Food and drink packers stack cartons on pallets by hand at the end of the line, a job that wears people out. A maker of end-of-line packing machines wants a palletizing robot arm for its catalogue, complete with its stand and a gripper. It must lift cartons off a conveyor, stack them, and fetch the next empty pallet. Stations may lie on any side of it. The hall is dusty with cardboard. 300 a year are to be built.

The control cabinet is supplied separately and stands under the robot. Cartons are about 300 mm high, some of them porous. Empty Euro pallets (800 × 1,200 × 144 mm, 25 kg) arrive on a roller bed. Customers also fit grippers of their own.

The maker has a general machine, sheet-metal and welding shop with painting, and regular suppliers of castings, forgings, mouldings, gears, extrusions, drives and electronics.

| Need | Target or limit |
|---|---|
| Load under the gripper | 130 kg |
| Carton pick-up | 2,800 mm from the turning axis, carton tops 1,200 mm above the floor |
| Empty pallet pick-up | 2,000 mm out, bed 500 mm above the floor |
| Finished stack | up to 2,400 mm above the floor |
| Turn | full circle |
| Rate | 300 lifts an hour over a quarter turn |
| Placing | repeats within ±2 mm |
| Floor space | 2.2 × 2.2 m |
| Cabinet underneath | 800 × 600 × 1,400 mm high |
| Mass, without cabinet | 3,000 kg |
| Tool connection | ISO 9409-1, 125 mm circle |
| Supply | 400 V three-phase, 9.5 kVA; air at 6 bar |
| Protection | IP54 for drives, pivots and electrics |
| Air or power failure | arm and load stay up |
| Overrun at any end of travel | stopped mechanically at full speed and load |

The designer's answer:

**What hangs on the arm**

A gripper that takes both cartons and pallets will weigh about 65 kg, so the flange carries 195 kg. For 300 lifts an hour I have 12 s a cycle. A quarter turn at 2.5 m is 3.9 m of path. At 5 m/s² it takes 2√(3.9/5) = 1.8 s. Two turns, four strokes of 1 m at 0.9 s each and a second for gripping come to about 8 s. I design for 5 m/s² with the load.

Cartons and pallets always stay level, so I need only three positions and one turn about the vertical. A six-axis arm would need a pitch drive at the wrist. With the load 355 mm out and some 830 mm below the wrist pivot, weight and acceleration give about 1.5 kN m there. A drive for that would weigh more than the 25 kg of the flange's own, all of it at the end of the arm. Rods can hold the flange level instead.

The forearm's drive could sit at the elbow. Motor and reducer weigh 93 kg, which adds 1,100 N m at the shoulder, and the lower arm's drive would also carry the forearm's moment of 3,400 N m. That makes about 9,700 N m. So I put the drive at the shoulder and work the forearm through a 570 mm crank, a rear link and an equal tail. The lower arm's drive then carries only what hangs from the elbow: about 370 kg at 1.2 m is 4,350 N m, and with the arm's own weight 5,200.

**How high to stand**

The links are 1,200 and 1,350 mm, with the waist axis 400 mm behind the shoulder and the flange 245 mm ahead of the wrist. The lower arm stops at level, so the wrist can hang 1,350 mm below the shoulder, which lies 900 mm above the stand. On a 1,800 mm stand the lowest tool face is 1,128 mm above the floor. A gripped pallet's foot hangs 717 mm lower, so the lowest possible bed is at 411 mm. A stand 100 mm taller would miss the 500 mm bed. One much under 1,610 mm would not clear the cabinet; mine leaves 1,591 mm under its beams.

The stand is welded from 180 × 8 square tube. Its rear legs are 540 mm apart on centres, the front ones 1,500. Sideways the line through the legs' centres passes only 0.49 m from the axis: 25 kN × 0.49 m = 12 kN m, about what the stretched arm asks at rest. It can't stand free, so 16 M20 anchors are to hold it; their pull when the loaded arm brakes must still be worked out for the hall's floor. The welded frame is too big for our machines. Its top plate is drilled after welding, and four ground shims level the robot.

**Drives**

Lower arm and crank each get a 5.5 kW motor and a 192.75:1 cycloidal reducer, rated 4,900 N m and 12,250 at peak. The lower arm passes the rating only near level: 5,200 × cos 20° = 4,890. That is a matter of seconds, so I leave out a balancer. The waist has to turn about 2,300 kg m² at 2 rad/s², or 4,600 N m; its drive gives 3,400 rated and 8,500 peak at 125:1. A 2 kW motor turns the flange with 490 N m. The waist and flange reducers are hollow, for cables and air. Every motor has a brake.

The crank's peak torque over 570 mm is 21.5 kN. At full stretch the linkage stands only 16.5° from flat, so the rear link pulls 21.5 / sin 16.5° = 76 kN. I close that force through a 240 × 300 mm ball bearing between crank and lower arm; otherwise it would run through both reducers and the turntable. The controller keeps the crank 28° to 163.5° ahead of the lower arm, and a dog on the arm backs that up.

**Keeping the flange level**

A post on the turntable, a rear rod, a triangle at the elbow and a front rod make two more parallelograms. With the lower arm at 135° the rear rod's lever shrinks to 490 × sin 15° = 127 mm, and the 1.5 kN m becomes 12 kN. All the arm's pivots without a motor run in paired tapered rollers with ground spacers, so that the linkage adds no play.

**Iron inside the elbow, aluminium outside**

At 300 a year, sand castings suit these shapes. Base, turntable, post, lower arm, crank and rear link are ductile iron. From the elbow outward, and for the rear rod, I use A356: an iron forearm would add some 100 kg, or 1,200 N m at the shoulder. Castings get 1.5° of draft and 3 to 4 mm of stock on machined faces. Bores that must be parallel are cut in one clamping where the piece allows it. The forearm with its tail is over 2 m long and too big for our tables, so the tail is a second casting. It is bolted on 120 mm behind the elbow, where it takes the rear link's pull but not the load's sideways swing. Shafts are turned and ground 42CrMo4. Most plates are laser cut, and caps and cable tubes are turned. Motors, reducers, bearings, seals, guides and pneumatics are bought.

**One gripper for two jobs**

Side clamps would need gaps between the cartons, so I lift from above. A 370 × 600 mm foam pad has 60 cells of 50 × 50 mm: 0.15 m² × 70 kPa = 10,500 N. I count on half of that for porous board. The load asks 1,275 N of weight plus 650 / 0.5 for sideways grip, together 2,575 N, so two-fold safety remains.

Beside the pad, a hook on two linear guides opens to 820 mm from fixed toes and closes on the pallet with 630 N. The toes hang 232 mm below the foam. That clears the layer beneath a 300 mm carton, but each layer must be laid so that the jaw hangs over an empty place.

**A full circle, with cables**

A fixed waist stop would use up nearly 20° by its own width and the lug's. Mine is a dog that swings 12° each way. In an overrun it folds and is then renewed.

Nine cables and an air tube run up the waist axis, clamped low in the base and gripped in a neck above the turntable. They are laid untwisted at mid-range, so they take 180° each way over 500 mm of straight run: 360°/m, exactly the cables' rating if the bends below take no share. From the neck a 28 mm conduit runs through the lower arm, round the elbow and along the forearm, held on both sides of each joint.

**Building and servicing it**

The stand is anchored and shimmed, then takes base, waist reducer and turntable. Crank and lower arm are joined on the bench and lowered between the cheeks; the reducers go in from outside. Forearm, triangle, rear link, wrist and rods follow, then cables, grease and gripper. Pins in reamed holes set the zero of each axis. Motors and battery can be reached from outside.

**Check against the brief**

- Load, 130 kg: met by the drives. The level arm asks 5,200 N m at rest, which leaves 7,050 of the peak to speed it up. Near level the lower arm runs above its rating for seconds at a time. The pad's hold on porous board is to be tested.
- Carton reach: met. With the lower arm level, the flange reaches about 2,920 mm at that height.
- Pallet at 2,000 mm on a 500 mm bed: met. The pallet's middle hangs 576 mm beside the flange's axis, so with the flange beside the pallet that axis stands √(2,000² + 576²) = 2,081 mm out. It reaches about 2,330 mm at that height.
- Stack to 2,400 mm: met. The pad rises to 2,750 mm anywhere from 1.3 to 2.5 m out. The stack must stand on a bed as the empty pallets do, since the arm can't set a pallet on the floor. Whether the buyer accepts a bed of at least 411 mm there is still to be asked.
- Full circle: met, 360°.
- Rate: to be tested; I estimate 8 s a cycle.
- Placing: to be tested.
- Floor space: met, 1,840 × 1,920 mm over the foot plates.
- Cabinet: met, 1,591 mm clear in height and 1,160 mm between the front foot plates.
- Mass: met, estimated at 2,460 kg.
- Tool connection: met, ten M10 threads and two dowel holes on the 125 mm circle, round a recess of 80 H7.
- Supply: 400 V and 6 bar met. The 9.5 kVA is to be tested, since the motors add up to 18.5 kW and must not all pull at once. The controller needs a common limit on their power, and the cycle time has to be worked out under it.
- IP54: to be tested on drives, pivots and connector box. The hollow arms are open at their ports.
- Failure: missed for porous cartons and pallets, to be tested for the rest. Brakes are there to hold the arm; when level it asks 5,200 / 192.75 = 27 N m of its motor's brake, and the supplier must confirm more than that. A non-return valve keeps the vacuum, but porous cartons leak. A pallet rests on the fingers, yet nothing locks the hook once its air is gone. Its cylinder needs a rod lock that a spring closes when the pressure drops, and the lines from the column must make room for it. For porous cartons the ejector needs an air tank on the stand behind a non-return valve, and ahead of that a pressure switch that makes the arm set them down; leak tests must show how large a tank lasts until then. In a power cut the arm stands still and the tank can run dry, so a lock for the cell's gate comes with the robot. A spring keeps it shut, and the controller opens it only while nothing hangs; from inside the cell it can always be opened. It is packed with the robot and isn't in the model.
- Overrun: missed. By my estimate the shoulder buffers catch the empty arm at full speed, but 130 kg only up to 85% of it. They must take 1 / 0.85² = 1.4 times the energy; the walls and teeth behind them have to be worked out again for that, and it may cost a few degrees of travel, but none at level: with the hook pointing outward the flange stands 2,000 − 576 = 1,424 mm out, where the fingers get under the pallet's boards with only 22 mm to spare. The flange has no mechanical stop; its lines end in a rotary joint, so they don't wind up. The waist brings up to 6.1 kJ, by estimate too; its dog takes them by folding 15°, and has room for 24°.

One spot to watch is the conduit's loop at the shoulder. The rear link brushes it when the forearm rises above about 8°, and it can be bent tightly against the waist motor. It carries the flange motor's 400 V and the gripper's air, so a holder on the turntable must lead it clear of both, tried over the arm's whole travel.

The model that follows still has the smaller buffers, the hook without a lock, the ejector without a tank and the loop in the link's way. All four hold up its release, and no robot may run before its gate has that lock.

design.py (build123d, millimetres) builds the pieces and their assembly, and ends with product, the parts list, where each made piece names the folder of its shop programs. Part 1 of 5:

FILE: design.py
"""Four-axis parallel-link palletizing robot on its welded stand, with a carton and pallet gripper; 130 kg under the gripper."""
from collections import namedtuple
from contextlib import contextmanager
from functools import cache
from math import acos, atan2, cos, degrees, dist, hypot, pi, radians, sin, tan

from build123d import *


# ---------------------------------------------------------------- linkage
STAND_H = 1800
SHOULDER_X, SHOULDER_H = 400, 900
LOWER_ARM, FOREARM, TAIL, WRIST_X = 1200, 1350, 570, 245
REAR_CORNER, REAR_CORNER_ANGLE = 490, 150
FRONT_CORNER, FRONT_CORNER_ANGLE = 365, 47
ARM_ANGLE, FOREARM_ANGLE = 32, -74

# ---------------------------------------------------------------- planes across the arm
# The arm's pieces lie in XY with their pivots along Z. Z is 0 at the waist axis, and rises toward the levelling rods.
HUB_IN, HUB_OUT, CHEEK_IN, CHEEK_OUT = 202, 318, 250, 305
OUTPUT_Z, ROOT_Z = 187, 195  # output face of a shoulder reducer, and the hub face round it
ARM_PARTING, ARM_FACE, ARM_ROOT_BACK, ARM_ELBOW_BACK = 130, 188, 30, 92
FOREARM_PARTING, ELBOW_BOSS, WRIST_HUB = -35, (-90, 88), (-68, 66)
TAIL_BOSS, CRANK_PARTING, CRANK_FACE, LINK_Z = (-100, -18), -92, -33, 11
ROD_Z, CORNER_BOSS, TRIANGLE_PARTING, TRIANGLE_HUB_BACK = 240, (269, 315), 289, 209
WRIST_PLATE, WRIST_PARTING, WRIST_HEAD_Z, WRIST_LUG = (70, 120), 104, 125, (84, 211)

# ---------------------------------------------------------------- castings and pivots
DRAFT, STOCK, LEAD_IN = 1.5, 3, 0.5
EDGE_BREAK, PLATE_BREAK, FINGER_D = 1, 0.5, 14  # chamfers on the cut edges that a hand meets, on heavy pieces and on thin plates; narrower holes have none
SEAT_PRESS, JOURNAL_PRESS, RING_SLIP = 0.04, 0.02, 0.02  # on the diameter: a bearing's bore is N7, its journal m5; a ring that goes in blind slides, with retaining compound
ARM_WALL, FOREARM_WALL, BASE_WALL = 14, 11, 22
EYE_R, LINK_EYE_R, EYE_W, WEB = 52, 62, 52, 12
HUB_R, ROOT_R, ELBOW_R, SMALL_HUB_R = 190, 172, 116, 72
# The tapered bearings stand back to back. cup: its width; shoulder: the bore of what clamps its narrow face, clear of the cage.
Bearing = namedtuple("Bearing", "name bore outside width grams cup shoulder", defaults=(0, 0))
EYE_BEARING = Bearing("32008", 40, 68, 19, 280, 14.5, 65)  # ISO 355
HUB_BEARING = Bearing("32012", 60, 95, 23, 590, 17.5, 91)  # ISO 355
ELBOW_BEARING = Bearing("32016", 80, 125, 29, 1270, 22, 120)  # ISO 355
ROOT_BEARING = Bearing("6848", 240, 300, 28, 4500)  # between lower arm and crank: the rear link's pull closes through it, and spares reducers and cheeks
EYE_SEAL, HUB_SEAL, ELBOW_SEAL = (50, 62, 7), (70, 85, 8), (90, 110, 10)  # ISO 6194
EYE_SEAT, HUB_SEAT, ELBOW_SEAT = 42, 93, 91  # how deep the inner cone lies
EYE_PCD, PIN_PCD, HUB_PCD, STUB_PCD, RETAINER_PCD, ELBOW_PCD = 84, 68, 116, 92, 180, 125
PITCH = {3: 0.5, 4: 0.7, 5: 0.8, 6: 1, 8: 1.25, 10: 1.5, 12: 1.75, 16: 2, 20: 2.5}
CLEAR = {3: 3.4, 4: 4.5, 5: 5.5, 6: 6.6, 8: 9, 10: 11, 12: 13.5, 16: 17.5, 20: 22}

# ---------------------------------------------------------------- drives
Motor = namedtuple("Motor", "square flange stator brake encoder pilot pcd screw shaft shaft_l key rotor_d")
LARGE_MOTOR = Motor(180, 20, 205, 275, 312, 114.3, 200, 12, 35, 79, (10, 8), 100)
SMALL_MOTOR = Motor(130, 12, 120, 165, 205, 110, 145, 8, 22, 55, (8, 7), 70)
Reducer = namedtuple("Reducer", "carrier body flange case_z flange_z length bore races crank_pcd planet case_pcd case_screw case_count out_pcd out_screw")
WAIST_REDUCER = Reducer(430, 470, 570, (14, 170), (50, 90), 182, 126, (398, 440), 220, 96, 525, 16, 24, 370, 16)
SHOULDER_REDUCER = Reducer(250, 284, 325, (12, 122), (95, 122), 118, 62, (226, 260), 116, 80, 304, 12, 16, 196, 16)
WRIST_REDUCER = Reducer(160, 182, 222, (12, 80), (20, 35), 84, 90, (146, 166), 118, 30, 204, 8, 8, 132, 8)
Gears = namedtuple("Gears", "module pinion wheel")
WAIST_GEARS, WRIST_GEARS = Gears(3, 23, 79), Gears(2, 34, 76)
WAIST_RATIO, SHOULDER_RATIO, WRIST_RATIO = 37.34, 192.75, 32.54
WAIST_MOTOR_ANGLE = 100
# Each carrier centres its link by its spigot, and clocks it by one diamond pin, which is relieved toward that spigot.
CARRIER_DOWELS = {SHOULDER_REDUCER: (12, 28, 65, 60), WRIST_REDUCER: (8, 20, 66, 60)}  # diameter, length, radius, angle
# The waist's diamond pin and a round one guide the turntable down: they enter 32 before the centre gear's bearing does.
GUIDE_PIN, GUIDE_PIN_ANGLES = (16, 30, 50), (120, 240)  # diameter, length in the carrier, free length
GUIDE_ROOM, DIAMOND_LAND = 0.8, 0.2  # the round pin's room on the diameter: it locates nothing; the width of a diamond pin's lands, as a part of its diameter

# ---------------------------------------------------------------- ranges, stops and zero pins
ARM_RANGE, FOREARM_RANGE, WAIST_RANGE = (0, 135), (-120, 15.5), (-90, 270)
CRANK_LEAD = (28, 163.5)  # the crank keeps so far ahead of the lower arm, so that no loop folds flat
# Two buffers stand back to back on a wall that points along angle; r, z: their middle. Squeezed to half, their urethane takes 3 J a cm3.
# Empty at full speed, or with 130 kg at 85% of it, the lower arm brings at most 1880 J to a buffer that takes 1940, and the crank 710 J to one that takes 800
Stop = namedtuple("Stop", "piece buffer angle r z wall")
ARM_STOP = Stop("Arm buffer", (100, 80, 80), 243, 245, 154, 56)
CRANK_STOP = Stop("Stop buffer", (80, 60, 55), 250, 240, -150, 44)
FOLD_STOP = CRANK_STOP._replace(angle=284, z=-42, wall=70)  # between lower arm and crank
STOP_MARGIN, BUFFER_FOOT, BUFFER_SCREWS = 1.5, 12, [(-22, 0), (22, 0)]  # a tooth meets its buffer so many degrees past the range
DOG, DOG_SCREWS, DOG_DOWEL = (90, FOLD_STOP.wall, 102), [(-30, 0), (30, 0)], (16, 40)
ZERO_PIN, ZERO_R, ZERO_ANGLE, ARM_ZERO, CRANK_ZERO, WAIST_ZERO = 12, 236, 203, 130, 175, (-305, 0)  # a pin goes in at these angles, and with the waist at 0
GAUGE_PIN = 6  # with the flange at 0, a gauge with two pins goes into it and into the pot above it
CONDUIT, CLAMP_AT, CLAMP_SCREWS, PORT = 28, (28, 30), [(0, -12), (0, 12)], (96, 42)

# heights above the stand, and below the wrist pivot
FOOT_W, FOOT_H, BASE_W, BASE_FLAT, BASE_H, BOX_Y, BOX_H = 720, 40, 680, 380, 335, 450, 305
DECK_R, DECK_BOTTOM, CARRIER_H, DECK_DISH, DECK_TOP, PLATFORM_H = 285, 415, 425, 468, 500, 530
POT_R, POT_BOTTOM, POT_TOP, WRIST_OUTPUT, TOOL_FACE = 118, -148, -38, -183, -222


# ================================================================ helpers
def polar(r, angle, centre=(0, 0)):
    return centre[0] + r * cos(radians(angle)), centre[1] + r * sin(radians(angle))


def ring_of(pcd, count, start=0):
    return [polar(pcd / 2, start + 360 * k / count) for k in range(count)]


def corners_of(w, h):
    return [(w / 2, h / 2), (-w / 2, h / 2), (-w / 2, -h / 2), (w / 2, -h / 2)]


def outline(corners):
    """A face through corners (x, y, radius)."""
    edges, ends = [], []
    for before, here, after in zip([corners[-1], *corners], corners, [*corners[1:], corners[0]]):
        p, r = Vector(here[:2]), here[2] if len(here) > 2 else 0
        a, b = (Vector(before[:2]) - p).normalized(), (Vector(after[:2]) - p).normalized()
        half = acos(a.dot(b)) / 2
        ends.append((p + a * (r / tan(half)), p + b * (r / tan(half))))
        if r:
            edges.append(Edge.make_three_point_arc(ends[-1][0], p + (a + b).normalized() * (r / sin(half) - r), ends[-1][1]))
    edges += [Edge.make_line(a[1], b[0]) for a, b in zip(ends, [*ends[1:], ends[0]])]
    face = Face(Wire(edges))
    return face if face.normal_at().Z > 0 else -face


def rect(x0, y0, x1, y1, r=0):
    return outline([(x0, y0, r), (x1, y0, r), (x1, y1, r), (x0, y1, r)])


def turned(profile, at=Plane.XY):
    """A solid of revolution about the plane's Z, through corners (r, z, radius)."""
    return at * Solid.revolve(Plane.XZ * outline(profile), 360, Axis.Z)


def round_bar(d, z0, z1, at=(0, 0)):
    return Solid.make_cylinder(d / 2, abs(z1 - z0), Plane((*at, min(z0, z1))))


def prism(face, z0, z1):
    return Solid.extrude(Pos(0, 0, z0) * face, (0, 0, z1 - z0))


def drafted(face, z0, z1, edge=0):
    """The face at z0, drawn to z1 with draft; the edge there is rounded."""
    solid = prism(face, z0, z1)
    solid = solid.draft(solid.faces().sort_by(Axis.Z)[1:-1], Plane((0, 0, z0), z_dir=(0, 0, z1 - z0)), DRAFT)
    return solid.fillet(edge, solid.faces().sort_by(Axis.Z)[-(z1 > z0)].edges()) if edge else solid


def slab(face, z0, parting, z1, edge=0):
    return drafted(face, parting, z1, edge).fuse(drafted(face, parting, z0, edge))


def boss(at, r, z0, parting, z1, edge=4):
    """A round boss, widest at the parting."""
    lean = tan(radians(DRAFT))
    return turned([(0, z0), (r - (parting - z0) * lean, z0, edge), (r, parting), (r - (z1 - parting) * lean, z1, edge), (0, z1)], Plane((*at, 0)))


def blend(part, shapes, r):
    """Adds shapes to the casting that is being built, with a radius wherever they meet it."""
    add(shapes)
    fillet(part.edges(Select.NEW), r)


def cast_hole(at, d, z0, parting, z1):
    """A hole that the sand forms from both sides; d at its wider mouth."""
    lean = tan(radians(2))
    r = d / 2 - max(parting - z0, z1 - parting) * lean
    return turned([(0, z0 - 1), (r + (parting - z0) * lean, z0 - 1), (r, parting), (r + (z1 - parting) * lean, z1 + 1), (0, z1 + 1)], Plane((*at, 0)))


def recesses(faces, parting, half):
    """The pockets on both sides of a ribbed link, down to its web."""
    return [drafted(face, parting + side * (half + 1), parting + side * WEB / 2, 4) for face in faces for side in (1, -1)]


def beam_section(x, y0, y1, z0, z1, r, parting):
    """A box section with round corners, drafted from the parting."""
    lean, corners = tan(radians(DRAFT)), []
    for y, way, levels in ((y1, -1, (z0, parting, z1)), (y0, 1, (z1, parting, z0))):
        corners += [(y + way * lean * abs(z - parting), z, min(r, 0.85 * abs(z - parting))) for z in levels]
    return Plane.YZ.offset(x) * outline(corners).outer_wire()


def beam(rows, parting, wall=0, span=None):
    """A smooth box beam along X through rows (x, y0, y1, z0, z1, corner radius); with wall and span, the room in it."""
    rates = [[(v - u) / (b[0] - a[0]) for u, v in zip(a, b)] for a, b in zip(rows, rows[1:])]
    slopes = [rates[0], *([2 * p * q / (p + q) if p * q > 0 else 0 for p, q in zip(a, b)] for a, b in zip(rates, rates[1:])), rates[-1]]
    first, last = span or (rows[0][0], rows[-1][0])
    count, sections = round((last - first) / 70), []
    for i in range(count + 1):
        x = first + (last - first) * i / count
        k = max(j for j in range(len(rows) - 1) if rows[j][0] <= x + 1e-6)
        h = rows[k + 1][0] - rows[k][0]
        t = (x - rows[k][0]) / h
        _, y0, y1, z0, z1, r = [(1 + 2 * t) * (1 - t) ** 2 * a + t * (1 - t) ** 2 * h * p + t * t * (3 - 2 * t) * b + t * t * (t - 1) * h * q
                                for a, b, p, q in zip(rows[k], rows[k + 1], slopes[k], slopes[k + 1])]
        sections.append(beam_section(x, y0 + wall, y1 - wall, z0 + wall, z1 - wall, r - wall, (z0 + z1) / 2 if wall else parting))
    return Solid.make_loft(sections)


# A seat is all that is machined about one axis. "at" lies on its face and points out of the metal.
# face: the diameter, or the length and width, that is faced; bores: (diameter, depth), the widest first; cored: the hole that is there before.
# lead: the number of a further bore that has a lead-in, as the first one has; edge: the diameter of a faced boss whose rim is chamfered.
Seat = namedtuple("Seat", "name at face bores cored holes lead edge", defaults=(0, (), 0, (), 0, 0))
# Holes start "sunk" under the seat's face. kind: "tap" (size M, depth of thread), "drill", "ream" or "spot" (a flat seat for a head); head: a counterbore (diameter, depth); countersink: its diameter.
Holes = namedtuple("Holes", "kind size depth points sunk head countersink", defaults=(0, None, 0))


def near(at, z):
    return Plane((*at, z))


def far(at, z):
    return Plane((*at, z), x_dir=(1, 0, 0), z_dir=(0, 0, -1))


def upward(x, y, z=0):
    """A level face of an arm piece; its own y runs toward -Z."""
    return Plane((x, y, z), x_dir=(1, 0, 0), z_dir=(0, 1, 0))


def downward(x, y, z=0):
    return Plane((x, y, z), x_dir=(1, 0, 0), z_dir=(0, -1, 0))


def on_rim(r, angle, z, centre=(0, 0)):
    """It looks outward from a round face; its own y runs along Z."""
    return Plane((*polar(r, angle, centre), z), x_dir=(*polar(1, angle + 90), 0), z_dir=(*polar(1, angle), 0))


def pilot_depth(holes):
    return holes.depth + 3 * PITCH[holes.size]


def hole_shapes(at, holes):
    r, depth = holes.size / 2, holes.depth
    if holes.kind == "tap":
        core, floor = r - PITCH[holes.size] / 2, pilot_depth(holes)
        profile = [(r, 0.5), (r, -depth), (core, -depth), (core, -floor), (0, -floor - core * tan(radians(20)))]
    elif holes.head:
        profile = [(holes.head[0] / 2, 0.5), (holes.head[0] / 2, -holes.head[1]), (r, -holes.head[1]), (r, -depth), (0, -depth)]
    elif holes.countersink:
        profile = [(holes.countersink / 2 + 0.5, 0.5), (r, r - holes.countersink / 2), (r, -depth), (0, -depth)]
    else:
        profile = [(r, 0.5), (r, -depth), (0, -depth)]
    shape = turned([(0, 0.5), *profile])
    return [at.location * Pos(x, y, -holes.sunk) * shape for x, y in holes.points]


def seat_shapes(seat):
    """What the machines take away at a seat."""
    shapes, profile, level = [], [], -LEAD_IN
    if isinstance(seat.face, tuple):
        shapes.append(seat.at * prism(rect(-seat.face[0] / 2, -seat.face[1] / 2, seat.face[0] / 2, seat.face[1] / 2, 10), 0, STOCK + 2))
    elif seat.face:
        profile = [(seat.face / 2, STOCK + 2), (seat.face / 2, 0)]
    if seat.bores:
        mouth = seat.bores[0][0] / 2 + LEAD_IN
        profile += [(mouth, 0)] if profile else [(mouth, STOCK + 2), (mouth, 0)]
        for k, (d, depth) in enumerate(seat.bores):
            profile += [(d / 2 + 2 * LEAD_IN, level), (d / 2, level - 2 * LEAD_IN)] if 0 < k == seat.lead else [(d / 2, level)]
            profile.append((d / 2, -depth))
            level = -depth
    if profile:
        shapes.append(turned([(0, STOCK + 2), *profile, (0, profile[-1][1])], seat.at))
    if seat.edge:
        r, reach = seat.edge / 2, 2 * EDGE_BREAK
        shapes.append(turned([(r - reach, EDGE_BREAK), (r + EDGE_BREAK, -reach), (r + EDGE_BREAK, EDGE_BREAK)], seat.at))
    return shapes, [shape for holes in seat.holes for shape in hole_shapes(seat.at, holes)]


def machine(seats):
    """Cuts the seats from the piece that is being built: faces and bores, then holes."""
    for seat in seats:
        for shapes in seat_shapes(seat):
            if shapes:
                add(shapes, mode=Mode.SUBTRACT)


def rim_broken(seat, r, parting):
    """The seat with a chamfer round its boss, whose radius is r at the parting."""
    return seat._replace(edge=round(2 * (r - abs(seat.at.origin.Z - parting) * tan(radians(DRAFT)))))


def mouth(seat):
    """The cast lead-in at the far end of a through bore; the tool stops in it."""
    d, depth = seat.bores[-1]
    return turned([(0, 5 - depth), (d / 2 - 4, 5 - depth), (d / 2 + 3, -2 - depth), (0, -2 - depth)], seat.at)


def stand_out(bearing):
    """How far the cone stands out of its cup."""
    return bearing.width - bearing.cup


def cup_bores(bearing, depth):
    """The cups' seat, and room under it for the inner cone."""
    return [(bearing.outside - SEAT_PRESS, depth - stand_out(bearing)), (bearing.shoulder, depth + 0.5)]


def eye_seat(name, at):
    return Seat(name, at, 2 * LINK_EYE_R + 6, [*cup_bores(EYE_BEARING, EYE_SEAT), (EYE_SEAL[1], EYE_W - 1)], 52, [Holes("tap", 6, 14, ring_of(EYE_PCD, 4, 45))])


def pin_seat(name, at, grip, face=2 * LINK_EYE_R + 6):
    return Seat(name, at, face, [(EYE_SEAL[0], grip - 1)], 40, [Holes("tap", 6, 14, ring_of(PIN_PCD, 4, 45))])


def hub_seat(name, at, length):
    return Seat(name, at, 2 * SMALL_HUB_R + 6, [*cup_bores(HUB_BEARING, HUB_SEAT), (HUB_SEAL[1], length - 1)], 72, [Holes("tap", 6, 14, ring_of(HUB_PCD, 6))])


def tooling(at, depth, points, fitted=False):
    """Holes through which a casting is screwed to the machine's table; fitted screws locate it alike in every set-up."""
    return Seat("tooling holes", at, holes=[Holes("ream", 8, depth, points) if fitted else Holes("drill", 6.6 if depth < 90 else 9, depth, points)])


def output_points(reducer):
    """The carrier's screws stand in three groups, between its crankshafts."""
    steps = (-15, 15) if reducer is WRIST_REDUCER else (-27, -9, 9, 27)
    return [polar(reducer.out_pcd / 2, 120 * k + 60 + step) for k in range(3) for step in steps]


def guide_points(turn=0):
    return [polar(WAIST_REDUCER.out_pcd / 2, angle + turn) for angle in GUIDE_PIN_ANGLES]


def dowel_hole(reducer, sunk=0):
    """For the diamond pin that clocks a link on its carrier."""
    d, length, r, angle = CARRIER_DOWELS[reducer]
    return Holes("ream", d, length / 2 + 3, [polar(r, angle)], sunk)


GREASE_ANGLE, GREASE_R, GREASE_Z = 120, 94, 166  # from a hub's rim to the planets, on the other side of the discs than the lid's ports


def root_seat(face, side):
    reducer, sunk = SHOULDER_REDUCER, ROOT_Z - OUTPUT_Z
    return Seat("reducer seat", face((0, 0), side * ROOT_Z), 2 * ROOT_R + 6, [(reducer.carrier, sunk)], 0,
                [Holes("tap", reducer.out_screw, 28, output_points(reducer), sunk), dowel_hole(reducer, sunk), Holes("drill", 8, OUTPUT_Z - GREASE_Z + 4, [polar(GREASE_R, side * GREASE_ANGLE)], sunk)])


def grease_inlet(r, angle, z, inner):
    return Seat("grease inlet", on_rim(r, angle, z), holes=[Holes("tap", 8, 10, [(0, 0)]), Holes("drill", 6.8, r - inner, [(0, 0)])])


def stop_teeth(stop, limits):
    """Two teeth on a hub. Each lies flat on one of the stop's buffers, just past a limit of the hub's turn."""
    flank, tip = stop.wall / 2 + stop.buffer[2], stop.r + stop.buffer[0] / 2 + 6
    back = [(70, flank + 76, 120), (-50, 150, 12)] if stop is ARM_STOP else [(40, 146, 12)]
    corners = [(60, flank, 12), (tip, flank, 8), (tip, flank + 26, 12), *back]
    return [Rot(0, 0, stop.angle - limit + side * STOP_MARGIN) * outline([(x, side * y, r) for x, y, r in corners]) for side, limit in zip((1, -1), limits)]


def buffer_seat(at):
    return Seat("buffer", at, holes=[Holes("tap", 8, 16, BUFFER_SCREWS)])


REAR_AT, FRONT_AT = polar(REAR_CORNER, REAR_CORNER_ANGLE), polar(FRONT_CORNER, FRONT_CORNER_ANGLE)
SHOULDER = (SHOULDER_X, SHOULDER_H)
POST_AT = polar(REAR_CORNER, REAR_CORNER_ANGLE, SHOULDER)
TOOTH_Z, CRANK_TOOTH_Z = (ARM_STOP.z - ARM_STOP.buffer[1] / 2, ARM_STOP.z + ARM_STOP.buffer[1] / 2), CRANK_STOP.z - CRANK_STOP.buffer[1] / 2 - 2

# ================================================================ base
BASE_BOLTS = [*corners_of(640, 540), *corners_of(540, 640)]
BASE_DOWELS = [(-325, 325), (325, -325)]
BASE_EARTH, STAND_EARTH = (322, 322), (430, 180)
LEAN = tan(radians(DRAFT))
BOX_FACE = Plane((0, -BOX_Y + (180 + STOCK) * LEAN, 180), x_dir=(1, 0, 0), z_dir=(0, -1, LEAN))
BOX_WINDOW, BOX_PLATE = (280, 160), (340, 220)
BOX_SCREWS = [*corners_of(312, 192), (0, 96), (0, -96)]
NAME_FACE = Plane((*polar((BASE_W + BASE_FLAT) / 2 * cos(pi / 4) - 220 * LEAN, -45), 240), x_dir=(1, 1, 0), z_dir=(*polar(1, -45), LEAN))
NAME_PLATE, NAME_SCREWS = (170, 80), [(-76, 0), (76, 0)]
BASE_TOP, BASE_HOISTS, HOIST_THREAD = BASE_H - 16, corners_of(588, 300), 35  # four M20 eye bolts lift the folded arm
SIDE_WALL = (BASE_WALL + 2 + (21 + STOCK) * LEAN) * cos(radians(DRAFT))


def wall_face(angle, z):
    """On the outside of a flat of the base."""
    return Plane((*polar(BASE_W / 2 - (z - 20) * LEAN, angle), z), x_dir=(*polar(1, angle + 90), 0), z_dir=(*polar(1, angle), LEAN))


# The waist's stop: a dog swings between two ribs on the far side, so that a full turn is free and no more
SWING_FACE, SWING, SWING_W, SWING_T, SWING_L = wall_face(90, 105), 12, 90, 40, 340
SWING_PIN, SWING_GRIP, SWING_RIB = 50, 60, 150  # the pivot, its length in the base, and how far above it the ribs end
HARNESS_FACE, HARNESS_SCREWS, INNER_EARTH = wall_face(0, 120), [(0, -44), (0, 44)], wall_face(180, 200).offset(-SIDE_WALL).reverse()
HARNESS_HEAD, HARNESS_SINK = 2.24 * 8, 20  # the harness bracket's screws, ISO 10642, bear on cut cones under the cast skin


def swing_ribs():
    flank = lambda y: SWING_W / 2 / cos(radians(SWING)) + y * tan(radians(SWING))
    corners = [(flank(20), -120), (flank(SWING_RIB) + 62, -120), (flank(SWING_RIB) + 50, SWING_RIB, 10), (flank(SWING_RIB), SWING_RIB, 6), (flank(40), 40)]
    return [SWING_FACE * prism(outline([(side * x, *rest) for x, *rest in corners]), -6, SWING_T) for side in (1, -1)]


def base_plan(inset=0):
    a, b = BASE_W / 2 - inset, BASE_FLAT / 2 - 0.4 * inset
    return outline([(x, y, 50 - inset) for x, y in ((a, -b), (a, b), (b, a), (-b, a), (-a, b), (-a, -b), (-b, -a), (b, -a))])


@cache
def base_outside():
    with BuildPart() as base:
        add(drafted(rect(-FOOT_W / 2, -FOOT_W / 2, FOOT_W / 2, FOOT_W / 2, 40), -STOCK, FOOT_H, 3))
        blend(base, drafted(base_plan(), 20, BASE_TOP, 14), 10)
        blend(base, drafted(rect(-BASE_FLAT / 2 - 6, -BOX_Y, BASE_FLAT / 2 + 6, -200, 20), -STOCK, BOX_H, 6), 4)
        blend(base, drafted(Face(Wire.make_circle(WAIST_REDUCER.flange / 2 - 1)), BASE_H - 30, BASE_H + STOCK), 8)
        add(swing_ribs())
        split(bisect_by=Plane.XY.offset(-STOCK), keep=Keep.TOP)
    return base.part


@cache
def base_room():
    """Open below, under the reducer, and toward the connector box."""
    with BuildPart() as room:
        add(drafted(base_plan(BASE_WALL + 2), -STOCK - 1, BASE_H - 50, 20))
        add([round_bar(56, BASE_TOP - 52, BASE_H, at) for at in BASE_HOISTS], mode=Mode.SUBTRACT)
        add(turned([(0, 0), (62, 0), (48, -SWING_GRIP, 6), (0, -SWING_GRIP)], SWING_FACE), mode=Mode.SUBTRACT)
        add(drafted(Face(Wire.make_circle(WAIST_REDUCER.body / 2 - 4)), 250, BASE_H + 40))
        add(drafted(rect(-BASE_FLAT / 2 + BASE_WALL - 2, -BOX_Y + BASE_WALL + 2, BASE_FLAT / 2 - BASE_WALL + 2, -200, 12), -STOCK - 1, BOX_H - BASE_WALL, 8))
        with BuildSketch(BOX_FACE.offset(20)):
            RectangleRounded(*BOX_WINDOW, 20)
        extrude(amount=-200)
    return room.part


BASE_SEAT = Seat("reducer seat", near((0, 0), BASE_H), WAIST_REDUCER.flange, [(WAIST_REDUCER.body, 52)], WAIST_REDUCER.body - 14)
BASE_HOLES = [
    Seat("reducer screws", near((0, 0), BASE_H), holes=[Holes("tap", 16, 28, ring_of(WAIST_REDUCER.case_pcd, WAIST_REDUCER.case_count, 7.5))]),
    Seat("foot", near((0, 0), FOOT_H), holes=[Holes("drill", CLEAR[20], FOOT_H + 1, BASE_BOLTS), Holes("ream", 20, FOOT_H + 1, BASE_DOWELS), Holes("tap", 8, 12, [BASE_EARTH])]),
    Seat("connector plate", BOX_FACE, holes=[Holes("tap", 6, 12, BOX_SCREWS)]),
    Seat("name plate", NAME_FACE, holes=[Holes("tap", 4, 10, NAME_SCREWS)]),
    Seat("hoist and zero holes", near((0, 0), BASE_TOP), holes=[Holes("tap", 20, HOIST_THREAD, BASE_HOISTS), Holes("ream", ZERO_PIN, 20, [WAIST_ZERO])]),
    Seat("swinging dog", SWING_FACE, holes=[Holes("drill", SWING_PIN, SWING_GRIP + 1, [(0, 0)])]),
    Seat("harness clamp", HARNESS_FACE, holes=[Holes("drill", CLEAR[8], SIDE_WALL + 1, HARNESS_SCREWS, countersink=HARNESS_SINK)]),
    Seat("earth", INNER_EARTH, holes=[Holes("tap", 8, 12, [(0, 0)])]),
]


def make_base():
    with BuildPart() as base:
        add(base_outside())
        add(base_room(), mode=Mode.SUBTRACT)
        split(bisect_by=Plane.XY, keep=Keep.TOP)
        machine([BASE_SEAT, *BASE_HOLES])
    return base.part


# ================================================================ turntable
WAIST_CENTRES = WAIST_GEARS.module * (WAIST_GEARS.pinion + WAIST_GEARS.wheel) / 2
WAIST_MOTOR_X, WAIST_MOTOR_Z = polar(WAIST_CENTRES, WAIST_MOTOR_ANGLE)
CHEEK_REAR, POCKET_FLOOR = -82, 36
# The levelling post is screwed and dowelled on a ledge of the near cheek, so that the mill's spindle reaches the waist motor's seat beside it
LEDGE, LEDGE_END, POST_FOOT, POST_SCREWS, POST_DOWELS, POST_DOWEL = 580, 98, 50, [(-58, 0), (76, 0)], [(-20, 0), (38, 0)], (16, 40)
LEDGE_FACE = upward(0, LEDGE, (CHEEK_IN + CHEEK_OUT) / 2)
CHEEK_FRONT = [(CHEEK_REAR, 470, 8), (200, 470, 30), (256, 448, 20), (306, 448, 14), (322, 620, 120), (450, 760, 20), (450, 900, 20), (222, 900, 20)]
CHEEKS = {1: [*CHEEK_FRONT, (LEDGE_END + 14, 734, 30), (LEDGE_END + 8, LEDGE + STOCK + 1, 8), (CHEEK_REAR, LEDGE + STOCK + 1, 8)], -1: [*CHEEK_FRONT, (56, 650, 60), (CHEEK_REAR, 575, 20)]}
CHEEK_POCKET = [(112, 530, 16), (195, 530, 16), (195, 730, 20), (150, 730, 20), (112, 570, 30)]
FLOOR = [(-60, 474, 6), (274, 474, 8), (276, 452, 5), (300, 452, 5), (310, 570, 6), (278, 570, 6), (278, DECK_TOP - 2, 20), (-60, DECK_TOP - 2, 6)]
CHEEK_HUB = [(0, HUB_IN), (HUB_R - 2, HUB_IN, 6), (HUB_R, CHEEK_IN - 12), (HUB_R - 2, HUB_OUT + STOCK, 6), (0, HUB_OUT + STOCK)]
CHEEK_BORE = [(0, HUB_IN), (146, HUB_IN), (146, 247), (138, 255), (138, 285), (157, 286), (158, HUB_OUT + STOCK), (0, HUB_OUT + STOCK)]
CHEEK_WINDOW = (228, 528, 272, 614, 15)
WAIST_TUBE, WAIST_BEARING = (90, 80), Bearing("6824", 120, 150, 16, 600)
WAIST_OUTLET, CARRIER_GRIP = (-60, 92), 40  # grease goes in under the discs, and comes out above the centre gear
LUG_D, PAD_LEVEL = 36, SHOULDER_H + HUB_R + 1  # the casting stands on these pads while its underside is machined
HUB_PADS = [upward(SHOULDER_X, PAD_LEVEL, side * (CHEEK_IN + LUG_D / 2)) for side in (1, -1)]
WAIST_CAVITY, WRIST_CAVITY = (254, 475), -70  # the room for the centre gear; the bearing above it stays 1 short of the floor of its bore
WAIST_LUG_W, WAIST_LUG_TOP = 70, 490  # it pushes the swinging dog
WAIST_LUG = [(-382, DECK_BOTTOM + 1, 6), (-226, DECK_BOTTOM + 1), (-226, WAIST_LUG_TOP), (-325, WAIST_LUG_TOP, 20), (-382, 462, 10)]
EYE_BOLT_AT, EYE_BOLT_Z, EYE_FLAT = (CHEEK_REAR + STOCK, 508), CHEEK_IN + 26, 42  # each eye bolt's collar bears on a flat that is milled into the rear edge of a cheek
EYE_FACES = [Plane((*EYE_BOLT_AT, side * EYE_BOLT_Z), x_dir=(0, 1, 0), z_dir=(-1, 0, 0)) for side in (1, -1)]


def beside_wall(stop, r, turn):
    return polar(stop.wall / 2, stop.angle + turn, polar(r, stop.angle, SHOULDER))


STOP_SEATS = [(stop, buffer_seat(Plane((*beside_wall(stop, stop.r, turn), stop.z), x_dir=(*polar(1, stop.angle), 0), z_dir=(*polar(1, stop.angle + turn), 0)))) for stop in (ARM_STOP, CRANK_STOP) for turn in (90, -90)]


def motor_points(motor):
    return ring_of(motor.pcd, 4, 45)


def waist_points():
    """Of the carrier's twelve holes; the pinion comes down between two groups."""
    return [polar(hypot(x, y), degrees(atan2(y, x)) - WAIST_MOTOR_ANGLE) for x, y in output_points(WAIST_REDUCER)]


def stop_wall(stop, inner):
    """It braces a cheek from the floor up to the radius inner, and carries its two buffers."""
    outer = stop.r + stop.buffer[0] / 2 + 8
    ends = [(*beside_wall(stop, r, turn), 6) for r, turn in ((outer, -90), (inner, -90), (inner, 90), (outer, 90))]
    return outline([*ends, (312, 600, 10), (303, 480), (276, 480), (276, 612, 10)] if stop is ARM_STOP else [*ends, (303, 480), (276, 480)])


@cache
def turntable_casting():
    with BuildPart() as table:
        add(turned([(0, DECK_BOTTOM - STOCK), (232, DECK_BOTTOM - STOCK), (235, DECK_DISH - 14, 8), (264, DECK_DISH - 14, 8), (268, DECK_BOTTOM + 8, 3), (DECK_R, DECK_BOTTOM + 8, 5), (DECK_R, DECK_TOP - 42, 12), (245, DECK_TOP, 10), (0, DECK_TOP)], upward(0, 0)))
        add(prism(outline(FLOOR), -CHEEK_IN - 8, CHEEK_IN + 8))
        add(prism(outline(WAIST_LUG), -WAIST_LUG_W / 2, WAIST_LUG_W / 2))
        add(turned([(150, DECK_TOP + 1), (154, DECK_DISH, 8), (226, DECK_DISH, 10), (232, DECK_TOP + 1)], upward(0, 0)), mode=Mode.SUBTRACT)
        with BuildSketch(upward(0, DECK_DISH - 4)):
            with Locations((WAIST_MOTOR_X, -WAIST_MOTOR_Z)):
                RectangleRounded(LARGE_MOTOR.square, LARGE_MOTOR.square, 16)
            Circle(84)
        extrude(amount=PLATFORM_H + STOCK - DECK_DISH + 4)
        for side, stop in ((1, ARM_STOP), (-1, CRANK_STOP)):
            add(drafted(outline(CHEEKS[side]), side * CHEEK_IN, side * CHEEK_OUT, 6))
            add(drafted(outline(CHEEK_POCKET), side * (CHEEK_IN - 1), side * (CHEEK_OUT - POCKET_FLOOR), 6), mode=Mode.SUBTRACT)
            hub, bore = (turned([(p[0], side * p[1], *p[2:]) for p in profile], near(SHOULDER, 0)) for profile in (CHEEK_HUB, CHEEK_BORE))
            blend(table, hub, 5)
            add([prism(stop_wall(stop, inner), side * z, side * (CHEEK_IN + 4)) for inner, z in ((HUB_R + 4, abs(stop.z) - stop.buffer[1] / 2 - 4), (HUB_R - 20, HUB_IN + 2))])
            add(bore, mode=Mode.SUBTRACT)
            add(drafted(rect(*CHEEK_WINDOW), side * (CHEEK_OUT + 2), side * (CHEEK_IN - 2)), mode=Mode.SUBTRACT)
        add([pad * round_bar(LUG_D, -12, 0) for pad in HUB_PADS])
        add(waist_cores(), mode=Mode.SUBTRACT)
    return table.part


def waist_cores():
    """The room for the centre gear, and that for the pinion."""
    return [turned([(0, DECK_BOTTOM - 4), (211, DECK_BOTTOM - 4), (211, CARRIER_H - STOCK), (123, CARRIER_H - STOCK), (123, WAIST_CAVITY[1] - 4), (41, WAIST_CAVITY[1] - 4), (41, PLATFORM_H + 4), (0, PLATFORM_H + 4)], upward(0, 0)),
            turned([(0, CARRIER_H + 9), (40, CARRIER_H + 9), (40, CARRIER_H + 16), (66, CARRIER_H + 16, 8), (66, DECK_TOP + 8, 10), (40, DECK_TOP + 8), (40, PLATFORM_H + 4), (0, PLATFORM_H + 4)], upward(WAIST_MOTOR_X, 0, WAIST_MOTOR_Z))]


def cheek_seat(face):
    reducer, side = SHOULDER_REDUCER, 1 if face is near else -1
    sunk = HUB_OUT - OUTPUT_Z - reducer.flange_z[0]
    return Seat("reducer seat", face(SHOULDER, side * HUB_OUT), 2 * HUB_R + 6, [(reducer.flange + 2, sunk), (reducer.body, 70)], 276,
                [Holes("tap", reducer.case_screw, 22, ring_of(reducer.case_pcd, reducer.case_count, 11.25), sunk)])


TURNTABLE_SEATS = {
    "bottom": [Seat("carrier seat", downward(0, DECK_BOTTOM), 472, [(WAIST_REDUCER.carrier, CARRIER_H - DECK_BOTTOM), (WAIST_CAVITY[0], WAIST_CAVITY[1] - DECK_BOTTOM),
                                                                  (WAIST_BEARING.outside + RING_SLIP, WAIST_CAVITY[1] - DECK_BOTTOM + WAIST_BEARING.width + 3), (136, 83), (WAIST_TUBE[0], PLATFORM_H - DECK_BOTTOM + 4)], 82,
                    [Holes("ream", GUIDE_PIN[0], GUIDE_PIN[2] + 3, guide_points(WAIST_MOTOR_ANGLE), CARRIER_H - DECK_BOTTOM),
                     Holes("drill", CLEAR[16], DECK_DISH - CARRIER_H + 1, [(x, -y) for x, y in waist_points()], CARRIER_H - DECK_BOTTOM)], lead=2)],
    "top": [Seat("motor seat", upward(WAIST_MOTOR_X, PLATFORM_H, WAIST_MOTOR_Z), (LARGE_MOTOR.square + 1,) * 2, [(LARGE_MOTOR.pilot, 6), (86, PLATFORM_H - CARRIER_H - 6)], 80, [Holes("tap", 12, 24, motor_points(LARGE_MOTOR))]),
            Seat("tube boss", upward(0, PLATFORM_H), 176),
            Seat("grease outlet", upward(0, DECK_TOP), holes=[Holes("tap", 8, 28, [WAIST_OUTLET])]),
            Seat("carrier screws", upward(0, PLATFORM_H), holes=[Holes("spot", 26, PLATFORM_H - CARRIER_H - CARRIER_GRIP, waist_points())]),
            Seat("ledge", LEDGE_FACE.shift_origin(LEDGE_FACE.origin + (LEDGE_END - 99, 0, 0)), (200, 76)),
            Seat("post", LEDGE_FACE, holes=[Holes("tap", 20, 34, POST_SCREWS), Holes("ream", POST_DOWEL[0], POST_DOWEL[1] / 2 + 2, POST_DOWELS)])],
    "near": [cheek_seat(near)],
    "far": [cheek_seat(far)],
    "jig": [*(seat for _, seat in STOP_SEATS), *(Seat("eye bolt", at, holes=[Holes("tap", 20, HOIST_THREAD, [(0, 0)])]) for at in EYE_FACES), Seat("hoist hole", upward(294, 570), holes=[Holes("tap", 16, 28, [(0, 0)])]),
            Seat("zero pin", upward(0, WAIST_LUG_TOP), holes=[Holes("ream", ZERO_PIN, WAIST_LUG_TOP - DECK_BOTTOM, [WAIST_ZERO])]),
            *(Seat("zero pin", face(polar(ZERO_R, ZERO_ANGLE, SHOULDER), z), holes=[Holes("ream", ZERO_PIN, CHEEK_OUT - CHEEK_IN + 1, [(0, 0)])]) for face, z in ((near, CHEEK_OUT), (far, -CHEEK_OUT)))],
}
DECK_TOOLING = tooling(upward(0, DECK_TOP + 1), 50, [polar(250, angle) for angle in (-60, -35, -12, 12, 35, 60, 120, 145, 165, 195, 220)])
CHEEK_TOOLING = [(10, 545), (160, 555), (160, 630), (170, 700)]
TURNTABLE_TOOLING = [DECK_TOOLING, *(tooling(near((0, 0), z), CHEEK_OUT - CHEEK_IN + 1, CHEEK_TOOLING, fitted=True) for z in (CHEEK_OUT, -CHEEK_IN))]


def make_turntable():
    flat = Pos(*EYE_BOLT_AT) * rect(-24, -EYE_FLAT / 2 - 10, 0, EYE_FLAT / 2 + 10, 10)
    with BuildPart() as table:
        add(turntable_casting())
        add([prism(flat, side * (EYE_BOLT_Z - EYE_FLAT / 2), side * CHEEK_OUT) for side in (1, -1)], mode=Mode.SUBTRACT)
        for seats in (*TURNTABLE_SEATS.values(), TURNTABLE_TOOLING):
            machine(seats)
    return table.part


# ================================================================ levelling post
# The rear rod bends its foot by 4.4 kN m at most: 33 kN on an M20 that is drawn to 150.
POST_SIDES, FOOT_LOW, FOOT_HIGH = (-32, 50), LEDGE - STOCK, LEDGE + POST_FOOT + STOCK
POST = [(POST_SIDES[0], FOOT_HIGH - 1, 12), (-60, FOOT_HIGH - 1, 6), (-60, LEDGE + 10, 6), (78, LEDGE + 10, 6), (78, FOOT_HIGH - 1, 6), (POST_SIDES[1], FOOT_HIGH - 1, 12),
        (POST_SIDES[1], 910, 60), (92, 1010, 60), (22, 1150, 10), (-72, 1150, 10), (POST_SIDES[0], 840, 200)]
POST_RIB = [(-12, LEDGE + 20, 8), (30, LEDGE + 20, 8), (22, 1040, 8), (-2, 1040, 8)]
POST_PARTING, HEAD_SEATS = CORNER_BOSS[0] + 8, [(CHEEK_REAR - 20, POST_SIDES[0] - 1), (POST_SIDES[1] + 1, LEDGE_END + 20)]
POST_SEATS = [pin_seat("rod pin", near(POST_AT, CORNER_BOSS[1]), CORNER_BOSS[1] - CORNER_BOSS[0]),
              Seat("foot", downward(*LEDGE_FACE.origin), holes=[Holes("drill", CLEAR[20], POST_FOOT + 1, POST_SCREWS), Holes("ream", POST_DOWEL[0], POST_DOWEL[1] / 2 + 2, POST_DOWELS)])]
POST_TOOLING = tooling(near((0, 0), CHEEK_OUT), CHEEK_OUT - CHEEK_IN + 1, [(9, y) for y in (604, 810, 1020)])


@cache
def post_casting():
    levels = CORNER_BOSS[0], POST_PARTING, CORNER_BOSS[1] + STOCK
    with BuildPart() as post:
        add(slab(outline(POST), CORNER_BOSS[0] + 2, POST_PARTING, CHEEK_OUT - 1, 4))
        add(slab(rect(CHEEK_REAR, FOOT_LOW, LEDGE_END, FOOT_HIGH, 5), CHEEK_IN, POST_PARTING, CHEEK_OUT, 2))
        add(drafted(outline(POST_RIB), POST_PARTING, CHEEK_IN, 4))
        add(boss(POST_AT, EYE_R, *levels))
        add([cast_hole(POST_AT, 45, *levels), mouth(POST_SEATS[0])], mode=Mode.SUBTRACT)
    return post.part


def make_levelling_post():
    with BuildPart() as post:
        add(post_casting())
        split(bisect_by=LEDGE_FACE, keep=Keep.TOP)
        add([prism(rect(x0, LEDGE + POST_FOOT, x1, LEDGE + POST_FOOT + 24, 10), CHEEK_IN, CHEEK_OUT) for x0, x1 in HEAD_SEATS], mode=Mode.SUBTRACT)
        machine([*POST_SEATS, POST_TOOLING])
    return post.part


# ================================================================ lower arm
ARM_ROWS = [(0, -156, 150, 38, ARM_FACE, 32), (140, -150, 138, 40, ARM_FACE, 32), (290, -128, 134, 46, ARM_FACE, 32), (550, -124, 134, 56, ARM_FACE, 32),
            (780, -134, 134, 60, ARM_FACE, 32), (930, -164, 134, 86, ARM_FACE, 30), (1060, -136, 130, 97, ARM_FACE, 26), (LOWER_ARM, -104, 108, 98, ARM_FACE, 24)]
ARM_WINDOWS, ARM_WINDOW, ARM_PORT_X = (400, 620, 830), (96, 54), 680
ELBOW_WINDOW_X, ELBOW_WINDOW = 1048, [(48, 114, 10), (49, ARM_PARTING), (47, 170, 14)]  # the opening under the elbow; its half outline, as (x, z, radius)
ROOT_PORT, ROOT_PORT_D = on_rim(ROOT_R - 1, 140, 88), 40  # the harness's way in
ARM_INLET = grease_inlet(ROOT_R - 0.5, GREASE_ANGLE, GREASE_Z, GREASE_R)
DOG_FACE = far(polar(FOLD_STOP.r, FOLD_STOP.angle), ARM_ROOT_BACK).rotated((0, 0, FOLD_STOP.angle))
# The root bearing's inner ring is pressed on the crank's journal and clamped against its shoulder. The outer ring, on which the load stands still, slides in the lower arm
# between the bore's floor and two keepers: they hold the crank during the lift, and the reducers alone set the distance of the hubs
ROOT_FLOAT, KEEPER_SCREWS = 1, [(159, -14), (159, 14)]
KEEPER_SEATS = [Seat("keeper", far((0, 0), ARM_ROOT_BACK).rotated((0, 0, angle)), holes=[Holes("tap", 6, 14, KEEPER_SCREWS)]) for angle in (50, 230)]
ROOT_RING_Z, ROOT_BORE_L = ARM_ROOT_BACK + ROOT_FLOAT, ROOT_BEARING.width + 2 * ROOT_FLOAT


@cache
def lower_arm_outside():
    with BuildPart() as arm:
        add(beam(ARM_ROWS, ARM_PARTING))
        blend(arm, boss((0, 0), ROOT_R, ARM_ROOT_BACK - STOCK, ARM_PARTING, ROOT_Z + STOCK, 6), 3)
        blend(arm, boss((LOWER_ARM, 0), ELBOW_R, ARM_ELBOW_BACK, ARM_PARTING, ROOT_Z + STOCK, 5), 3)
        add([slab(tooth, TOOTH_Z[0], ARM_PARTING, TOOTH_Z[1], 4) for tooth in stop_teeth(ARM_STOP, ARM_RANGE)])
        add(slab(Rot(0, 0, FOLD_STOP.angle) * rect(140, -DOG[1] / 2 - 4, FOLD_STOP.r + DOG[0] / 2 + 4, DOG[1] / 2 + 4, 8), ARM_ROOT_BACK - STOCK, ARM_PARTING, ARM_STOP.z, 2))
    return arm.part

@cache
def lower_arm_room():
    """The core: the cup of the root, the hollow of the beam, four windows below, and the harness's way out."""
    with BuildPart() as room:
        add(beam(ARM_ROWS, ARM_PARTING, ARM_WALL, (100, 1165)))
        add([round_bar(2 * ROOT_R - 4, 0, ROOT_Z), round_bar(RETAINER_PCD + 20, 0, ROOT_Z, (LOWER_ARM, 0))], mode=Mode.SUBTRACT)
        seat, floor = ROOT_BEARING.outside / 2 - 4, ARM_ROOT_BACK + ROOT_BORE_L - STOCK
        add(turned([(0, ARM_ROOT_BACK - 30), (seat - 1, ARM_ROOT_BACK - 30), (seat, ARM_ROOT_BACK - STOCK), (seat, floor), (seat - 4, floor), (seat - 4, OUTPUT_Z - 42, 10), (0, OUTPUT_Z - 42)]))
        add(prism(rect(60, -70, 200, 110, 20), 66, OUTPUT_Z - 46))
        for x in ARM_WINDOWS:
            with BuildSketch(Plane.XZ.offset(20)):
                with Locations((x, ARM_PARTING)):
                    SlotOverall(*ARM_WINDOW)
            extrude(amount=170)
        with BuildSketch(Plane.XZ.offset(80)):
            add(outline([(ELBOW_WINDOW_X + side * x, *rest) for side in (1, -1) for x, *rest in ELBOW_WINDOW[::side]]))
        extrude(amount=120)
        with BuildSketch(near((ARM_PORT_X, 0), 90)):
            SlotOverall(PORT[0] + 1.3, PORT[1] + 1.3)
        extrude(amount=-60, taper=DRAFT)
    return room.part


def root_port():
    return ROOT_PORT * round_bar(ROOT_PORT_D, -40, 4)


def elbow_core():
    floor = ROOT_Z - ELBOW_SEAT + stand_out(ELBOW_BEARING) + STOCK
    return turned([(0, ARM_ELBOW_BACK - 30), (51, ARM_ELBOW_BACK - 30), (52, floor), (59, floor), (59.5, ARM_PARTING), (58, ROOT_Z + 30), (0, ROOT_Z + 30)], near((LOWER_ARM, 0), 0))


LOWER_ARM_SEATS = {
    "near": [root_seat(near, 1),
             Seat("elbow bore", near((LOWER_ARM, 0), ROOT_Z), 2 * ELBOW_R + 6, [*cup_bores(ELBOW_BEARING, ELBOW_SEAT), (ELBOW_SEAL[1], ROOT_Z - ARM_ELBOW_BACK + 0.5)], 100,
                  [Holes("tap", 8, 16, ring_of(RETAINER_PCD, 8, 22.5))])],
    "far": [Seat("root bearing", far((0, 0), ARM_ROOT_BACK), 2 * ROOT_R + 6, [(ROOT_BEARING.outside + 2 * RING_SLIP, ROOT_BORE_L)], ROOT_BEARING.outside - 10),
            Seat("dog", DOG_FACE, (170, 90), holes=[Holes("tap", 16, 32, DOG_SCREWS), Holes("ream", DOG_DOWEL[0], DOG_DOWEL[1] / 2 + 2, [(0, 0)])])],
    "jig": [ARM_INLET, *KEEPER_SEATS, Seat("zero pin", near(polar(ZERO_R, ZERO_ANGLE - ARM_ZERO), TOOTH_Z[1]), holes=[Holes("ream", ZERO_PIN, 30, [(0, 0)])]),
            *(Seat("hoist hole", at, holes=[Holes("tap", 16, 28, [(0, 0)])]) for at in (on_rim(ROOT_R, 180, GREASE_Z), on_rim(ELBOW_R, 45, 150, (LOWER_ARM, 0))))],
}
LOWER_ARM_TOOLING = tooling(near((0, 0), TOOTH_Z[1]), 100, [(92, 184), (41, 299), (1060, 60), (1060, -60)], fitted=True)


def make_lower_arm():
    with BuildPart() as arm:
        add(lower_arm_outside())
        add([lower_arm_room(), root_port(), elbow_core()], mode=Mode.SUBTRACT)
        for seats in (*LOWER_ARM_SEATS.values(), [LOWER_ARM_TOOLING]):
            machine(seats)
    return arm.part


# ================================================================ crank
CRANK = [(-60, 20, 40), (120, 20, 30), (260, 100, 120), (410, 90, 120), (TAIL - 25, -35, 12), (TAIL + 48, 22, 12), (480, 215, 120), (310, 280, 160), (40, 205, 200), (-90, 110, 40)]
CRANK_POCKET = [(290, 140, 14), (425, 128, 60), (490, 72, 10), (515, 94, 10), (452, 182, 80), (306, 238, 60), (220, 214, 14)]
CRANK_HUB_R, CRANK_RANGE = ROOT_R - 18, [angle + 180 for angle in FOREARM_RANGE]
CRANK_INLET = grease_inlet(CRANK_HUB_R - 1.5, GREASE_ANGLE, -GREASE_Z, GREASE_R)
JOURNAL_D, JOURNAL_L, JOURNAL_BORE, JOURNAL_SCREWS = ROOT_BEARING.bore + JOURNAL_PRESS, ROOT_BEARING.width - 0.1, 196, ring_of(218, 6)  # ground; it is short of the ring, so that the clamp ring bears
JOURNAL_END = ROOT_RING_Z + JOURNAL_L


@cache
def crank_casting():
    with BuildPart() as crank:
        add(drafted(outline(CRANK), CRANK_PARTING, CRANK_FACE, 6))
        add(drafted(outline(CRANK_POCKET), CRANK_FACE + 1, CRANK_FACE - 12, 6), mode=Mode.SUBTRACT)
        for at, r, back in (((0, 0), CRANK_HUB_R, -ROOT_Z), ((TAIL, 0), LINK_EYE_R, TAIL_BOSS[0])):
            hub = boss(at, r, back - STOCK, CRANK_PARTING, TAIL_BOSS[1])
            blend(crank, hub & round_bar(3 * r, CRANK_PARTING, 0, at), 6)
            add(hub)
        blend(crank, drafted(Face(Wire.make_circle(ROOT_BEARING.bore / 2 + 8)), CRANK_FACE, JOURNAL_END + STOCK), 12)
        add([drafted(tooth, CRANK_PARTING, CRANK_TOOTH_Z, 4) for tooth in stop_teeth(CRANK_STOP, CRANK_RANGE)])
        add([drafted(tooth, CRANK_PARTING, TAIL_BOSS[1] - 3, 4) for tooth in stop_teeth(FOLD_STOP, CRANK_LEAD)])
        add([crank_cup(), cast_hole((TAIL, 0), 44, TAIL_BOSS[0] - STOCK, CRANK_PARTING, TAIL_BOSS[1]), mouth(CRANK_SEATS[1])], mode=Mode.SUBTRACT)
    return crank.part


def crank_cup():
    r, floor = JOURNAL_BORE / 2, 42 - OUTPUT_Z
    return turned([(0, JOURNAL_END + 40), (r - 1, JOURNAL_END + 40), (r, JOURNAL_END + STOCK), (r, -40, 10), (CRANK_HUB_R - 32, -70, 20), (CRANK_HUB_R - 32, floor, 14), (0, floor)])


CRANK_SEATS = [root_seat(far, -1), pin_seat("link pin", far((TAIL, 0), TAIL_BOSS[0]), TAIL_BOSS[1] - TAIL_BOSS[0])]
CRANK_JOURNAL = Seat("journal", near((0, 0), JOURNAL_END), ROOT_BEARING.bore + 20, cored=JOURNAL_BORE, holes=[Holes("tap", 6, 14, JOURNAL_SCREWS)])
CRANK_HOLES = [CRANK_INLET, Seat("zero pin", far(polar(ZERO_R, ZERO_ANGLE - CRANK_ZERO), CRANK_TOOTH_Z), holes=[Holes("ream", ZERO_PIN, 30, [(0, 0)])])]
CRANK_TOOLING = tooling(near((0, 0), TAIL_BOSS[1]), TAIL_BOSS[1] - CRANK_PARTING + 1, [(-22, 240), (68, -232), (330, 200), (470, 120)], fitted=True)


def make_crank():
    r, end = JOURNAL_D / 2, JOURNAL_END
    with BuildPart() as crank:
        add(crank_casting())
        machine([*CRANK_SEATS, CRANK_JOURNAL, *CRANK_HOLES, CRANK_TOOLING])
        add(turned([(r, end - JOURNAL_L), (r + 20, end - JOURNAL_L), (r + 20, end), (r - 1, end), (r, end - 1)]), mode=Mode.SUBTRACT)
    return crank.part


# ================================================================ rear link and levelling rods
Link = namedtuple("Link", "length z depth flange bow bend ribs eye_r caps")  # bow: how far the middle stands off the pivots' line; caps: the side of each eye's cap
REAR_LINK = Link(LOWER_ARM, LINK_Z, 108, 18, 88, 170, (460, 770), LINK_EYE_R, (1, 1))  # it pulls 76 kN at the crank's peak torque and full reach
REAR_ROD = Link(LOWER_ARM, ROD_Z, 72, 11, 0, 0, (360, 615, 860), EYE_R, (-1, -1))
FRONT_ROD = Link(FOREARM, ROD_Z, 62, 11, 40, 160, (255, 545, 835, 1125), EYE_R, (-1, 1))


def link_band(link, half, x0, x1, r):
    """The part of a link's bowed band, half wide on each side, that lies between x0 and x1; its ends are square to it."""
    def edge(side):
        if not link.bow:
            return [(x0, side * half, r), (x1, side * half, r)]
        slope = link.bow / link.bend
        shift, skew = side * half * (hypot(1, slope) - 1) / slope, side * half * slope / hypot(1, slope)
        knees = (link.bend - shift, link.length - link.bend + shift)
        first, last = x0 - skew * (x0 < link.bend), x1 + skew * (x1 > link.length - link.bend)
        height = lambda x: link.bow + side * half - slope * max(knees[0] - x, x - knees[1], 0)
        return [(first, height(first), r), *((x, height(x), 140 + side * half) for x in knees if first < x < last), (last, height(last), r)]
    return outline(edge(-1) + edge(1)[::-1])


@cache
def link_casting(link):
    half, ends = EYE_W / 2 - 4, (0, link.length)
    stations = [link.eye_r + 12, *link.ribs, link.length - link.eye_r - 12]
    with BuildPart() as bar:
        add(slab(link_band(link, link.depth / 2, 8, link.length - 8, 8), link.z - half, link.z, link.z + half, 4))
        add(recesses([link_band(link, link.depth / 2 - link.flange, a + 7, b - 7, 9) for a, b in zip(stations, stations[1:])], link.z, half), mode=Mode.SUBTRACT)
        for x, cap in zip(ends, link.caps):
            levels = link.z - EYE_W / 2 - STOCK * (cap < 0), link.z, link.z + EYE_W / 2 + STOCK * (cap > 0)
            blend(bar, boss((x, 0), link.eye_r, *levels, 2.5), 3)
            add(cast_hole((x, 0), 56, *levels), mode=Mode.SUBTRACT)
        add([mouth(seat) for seat in link_seats(link)], mode=Mode.SUBTRACT)
    return bar.part


def link_seats(link):
    return [rim_broken(eye_seat("eye", (near if cap > 0 else far)((x, 0), link.z + cap * EYE_W / 2)), link.eye_r, link.z) for x, cap in zip((0, link.length), link.caps)]


def link_tooling(link):
    return tooling(near((0, link.bow), link.z + WEB / 2), WEB + 1, [(190, 0), (link.length - 190, 0)])


def machined_link(link):
    with BuildPart() as bar:
        add(link_casting(link))
        machine([*link_seats(link), link_tooling(link)])
    return bar.part


def make_rear_link():
    return machined_link(REAR_LINK)


def make_rear_rod():
    return machined_link(REAR_ROD)


def make_front_rod():
    return machined_link(FRONT_ROD)


# ================================================================ forearm
FOREARM_ROWS = [(-TAIL, -48, 50, -93, -24, 24), (-470, -62, 110, -93, -22, 24), (-345, -36, 172, -91, 18, 26), (-140, -34, 226, -87, 72, 30), (10, -50, 242, -84, 82, 30), (140, -30, 234, -84, 82, 30),
                (270, -5, 220, -82, 80, 30), (480, -18, 192, -78, 76, 30), (770, -48, 142, -73, 69, 28), (1030, -66, 94, -68, 63, 26), (1200, -64, 74, -65, 60, 24), (FOREARM, -60, 60, -63, 59, 24)]
FOREARM_PORTS = [(-300, -1), (300, -1), (780, 1), (1110, 1)]  # the harness goes in and out by those on top; those below are core prints
CLAMP_PAD = Plane((196, 242 - 16 * LEAN, FOREARM_PARTING + 16), x_dir=(0, -LEAN, 1), z_dir=(0, 1, LEAN))
ELBOW_BOSS_R, ELBOW_GRIP = 88, 29  # the boss holds the shaft up to this Z
# From elbow to wrist the forearm is one closed box. No table of the shop takes it with its tail, which is screwed on by a closed flange behind the triangle
SPLICE_X, SPLICE_T, BULKHEAD, SPLICE_STOCK, SPLICE_WINDOW = -120, 36, 28, 4, (105, 120, 60)  # the window, as (y, length, width), is a print of both cores
SPLICE_Z, EAR_Z, EAR_ROOTS, EAR_TIPS = 32, (-80, 30), (-38, 224), (-96, 272)  # the faces bear up to SPLICE_Z, and are cast 1 back beyond it
# Six M16 on hardened washers are drawn to 80 kN each; the crank's peak torque asks 38 kN of the worst one, and the waist's swing nothing.
SPLICE_SCREWS, SPLICE_DOWELS = [(y, -z) for y in (-72, 250) for z in (-59, -25, 9)], [(5, 25), (195, 25)]
SPLICE_DOWEL, SPLICE_WASHER = (16, 40), (17, 30, 3)  # a dowel places the tail; a diamond pin of the same size, relieved toward it, clocks it
SPLICE_COLLAR, SPLICE_SINK = (20, 2), 24.5  # the diamond pin's collar is caught between the beam's face and a countersink in the tail
SPLICE_FACE = Plane((SPLICE_X, 0, 0), x_dir=(0, 1, 0), z_dir=(-1, 0, 0))
BULKHEADS = [(BULKHEAD, -70), (BULKHEAD, 240), (-BULKHEAD - 130, 240), (-BULKHEAD, 194, 12), (-BULKHEAD, -8, 12), (-BULKHEAD - 90, -44)]  # the tail's runs out into its walls
EAR_BACK, EAR_ROOM = SPLICE_X - SPLICE_T - SPLICE_STOCK, (SPLICE_X + BULKHEAD - 2, -54, -20, 232, 8)  # the beam's ears are cored out behind their threads
EARS = [[(EAR_BACK, EAR_TIPS[0], 6), (-66, EAR_TIPS[0], 60), (-20, -76, 6), (-70, 10, 6), (EAR_BACK, 10, 6)], [(EAR_BACK, 170, 6), (0, 200, 6), (0, 234, 6), (-66, EAR_TIPS[1], 60), (EAR_BACK, EAR_TIPS[1], 6)]]
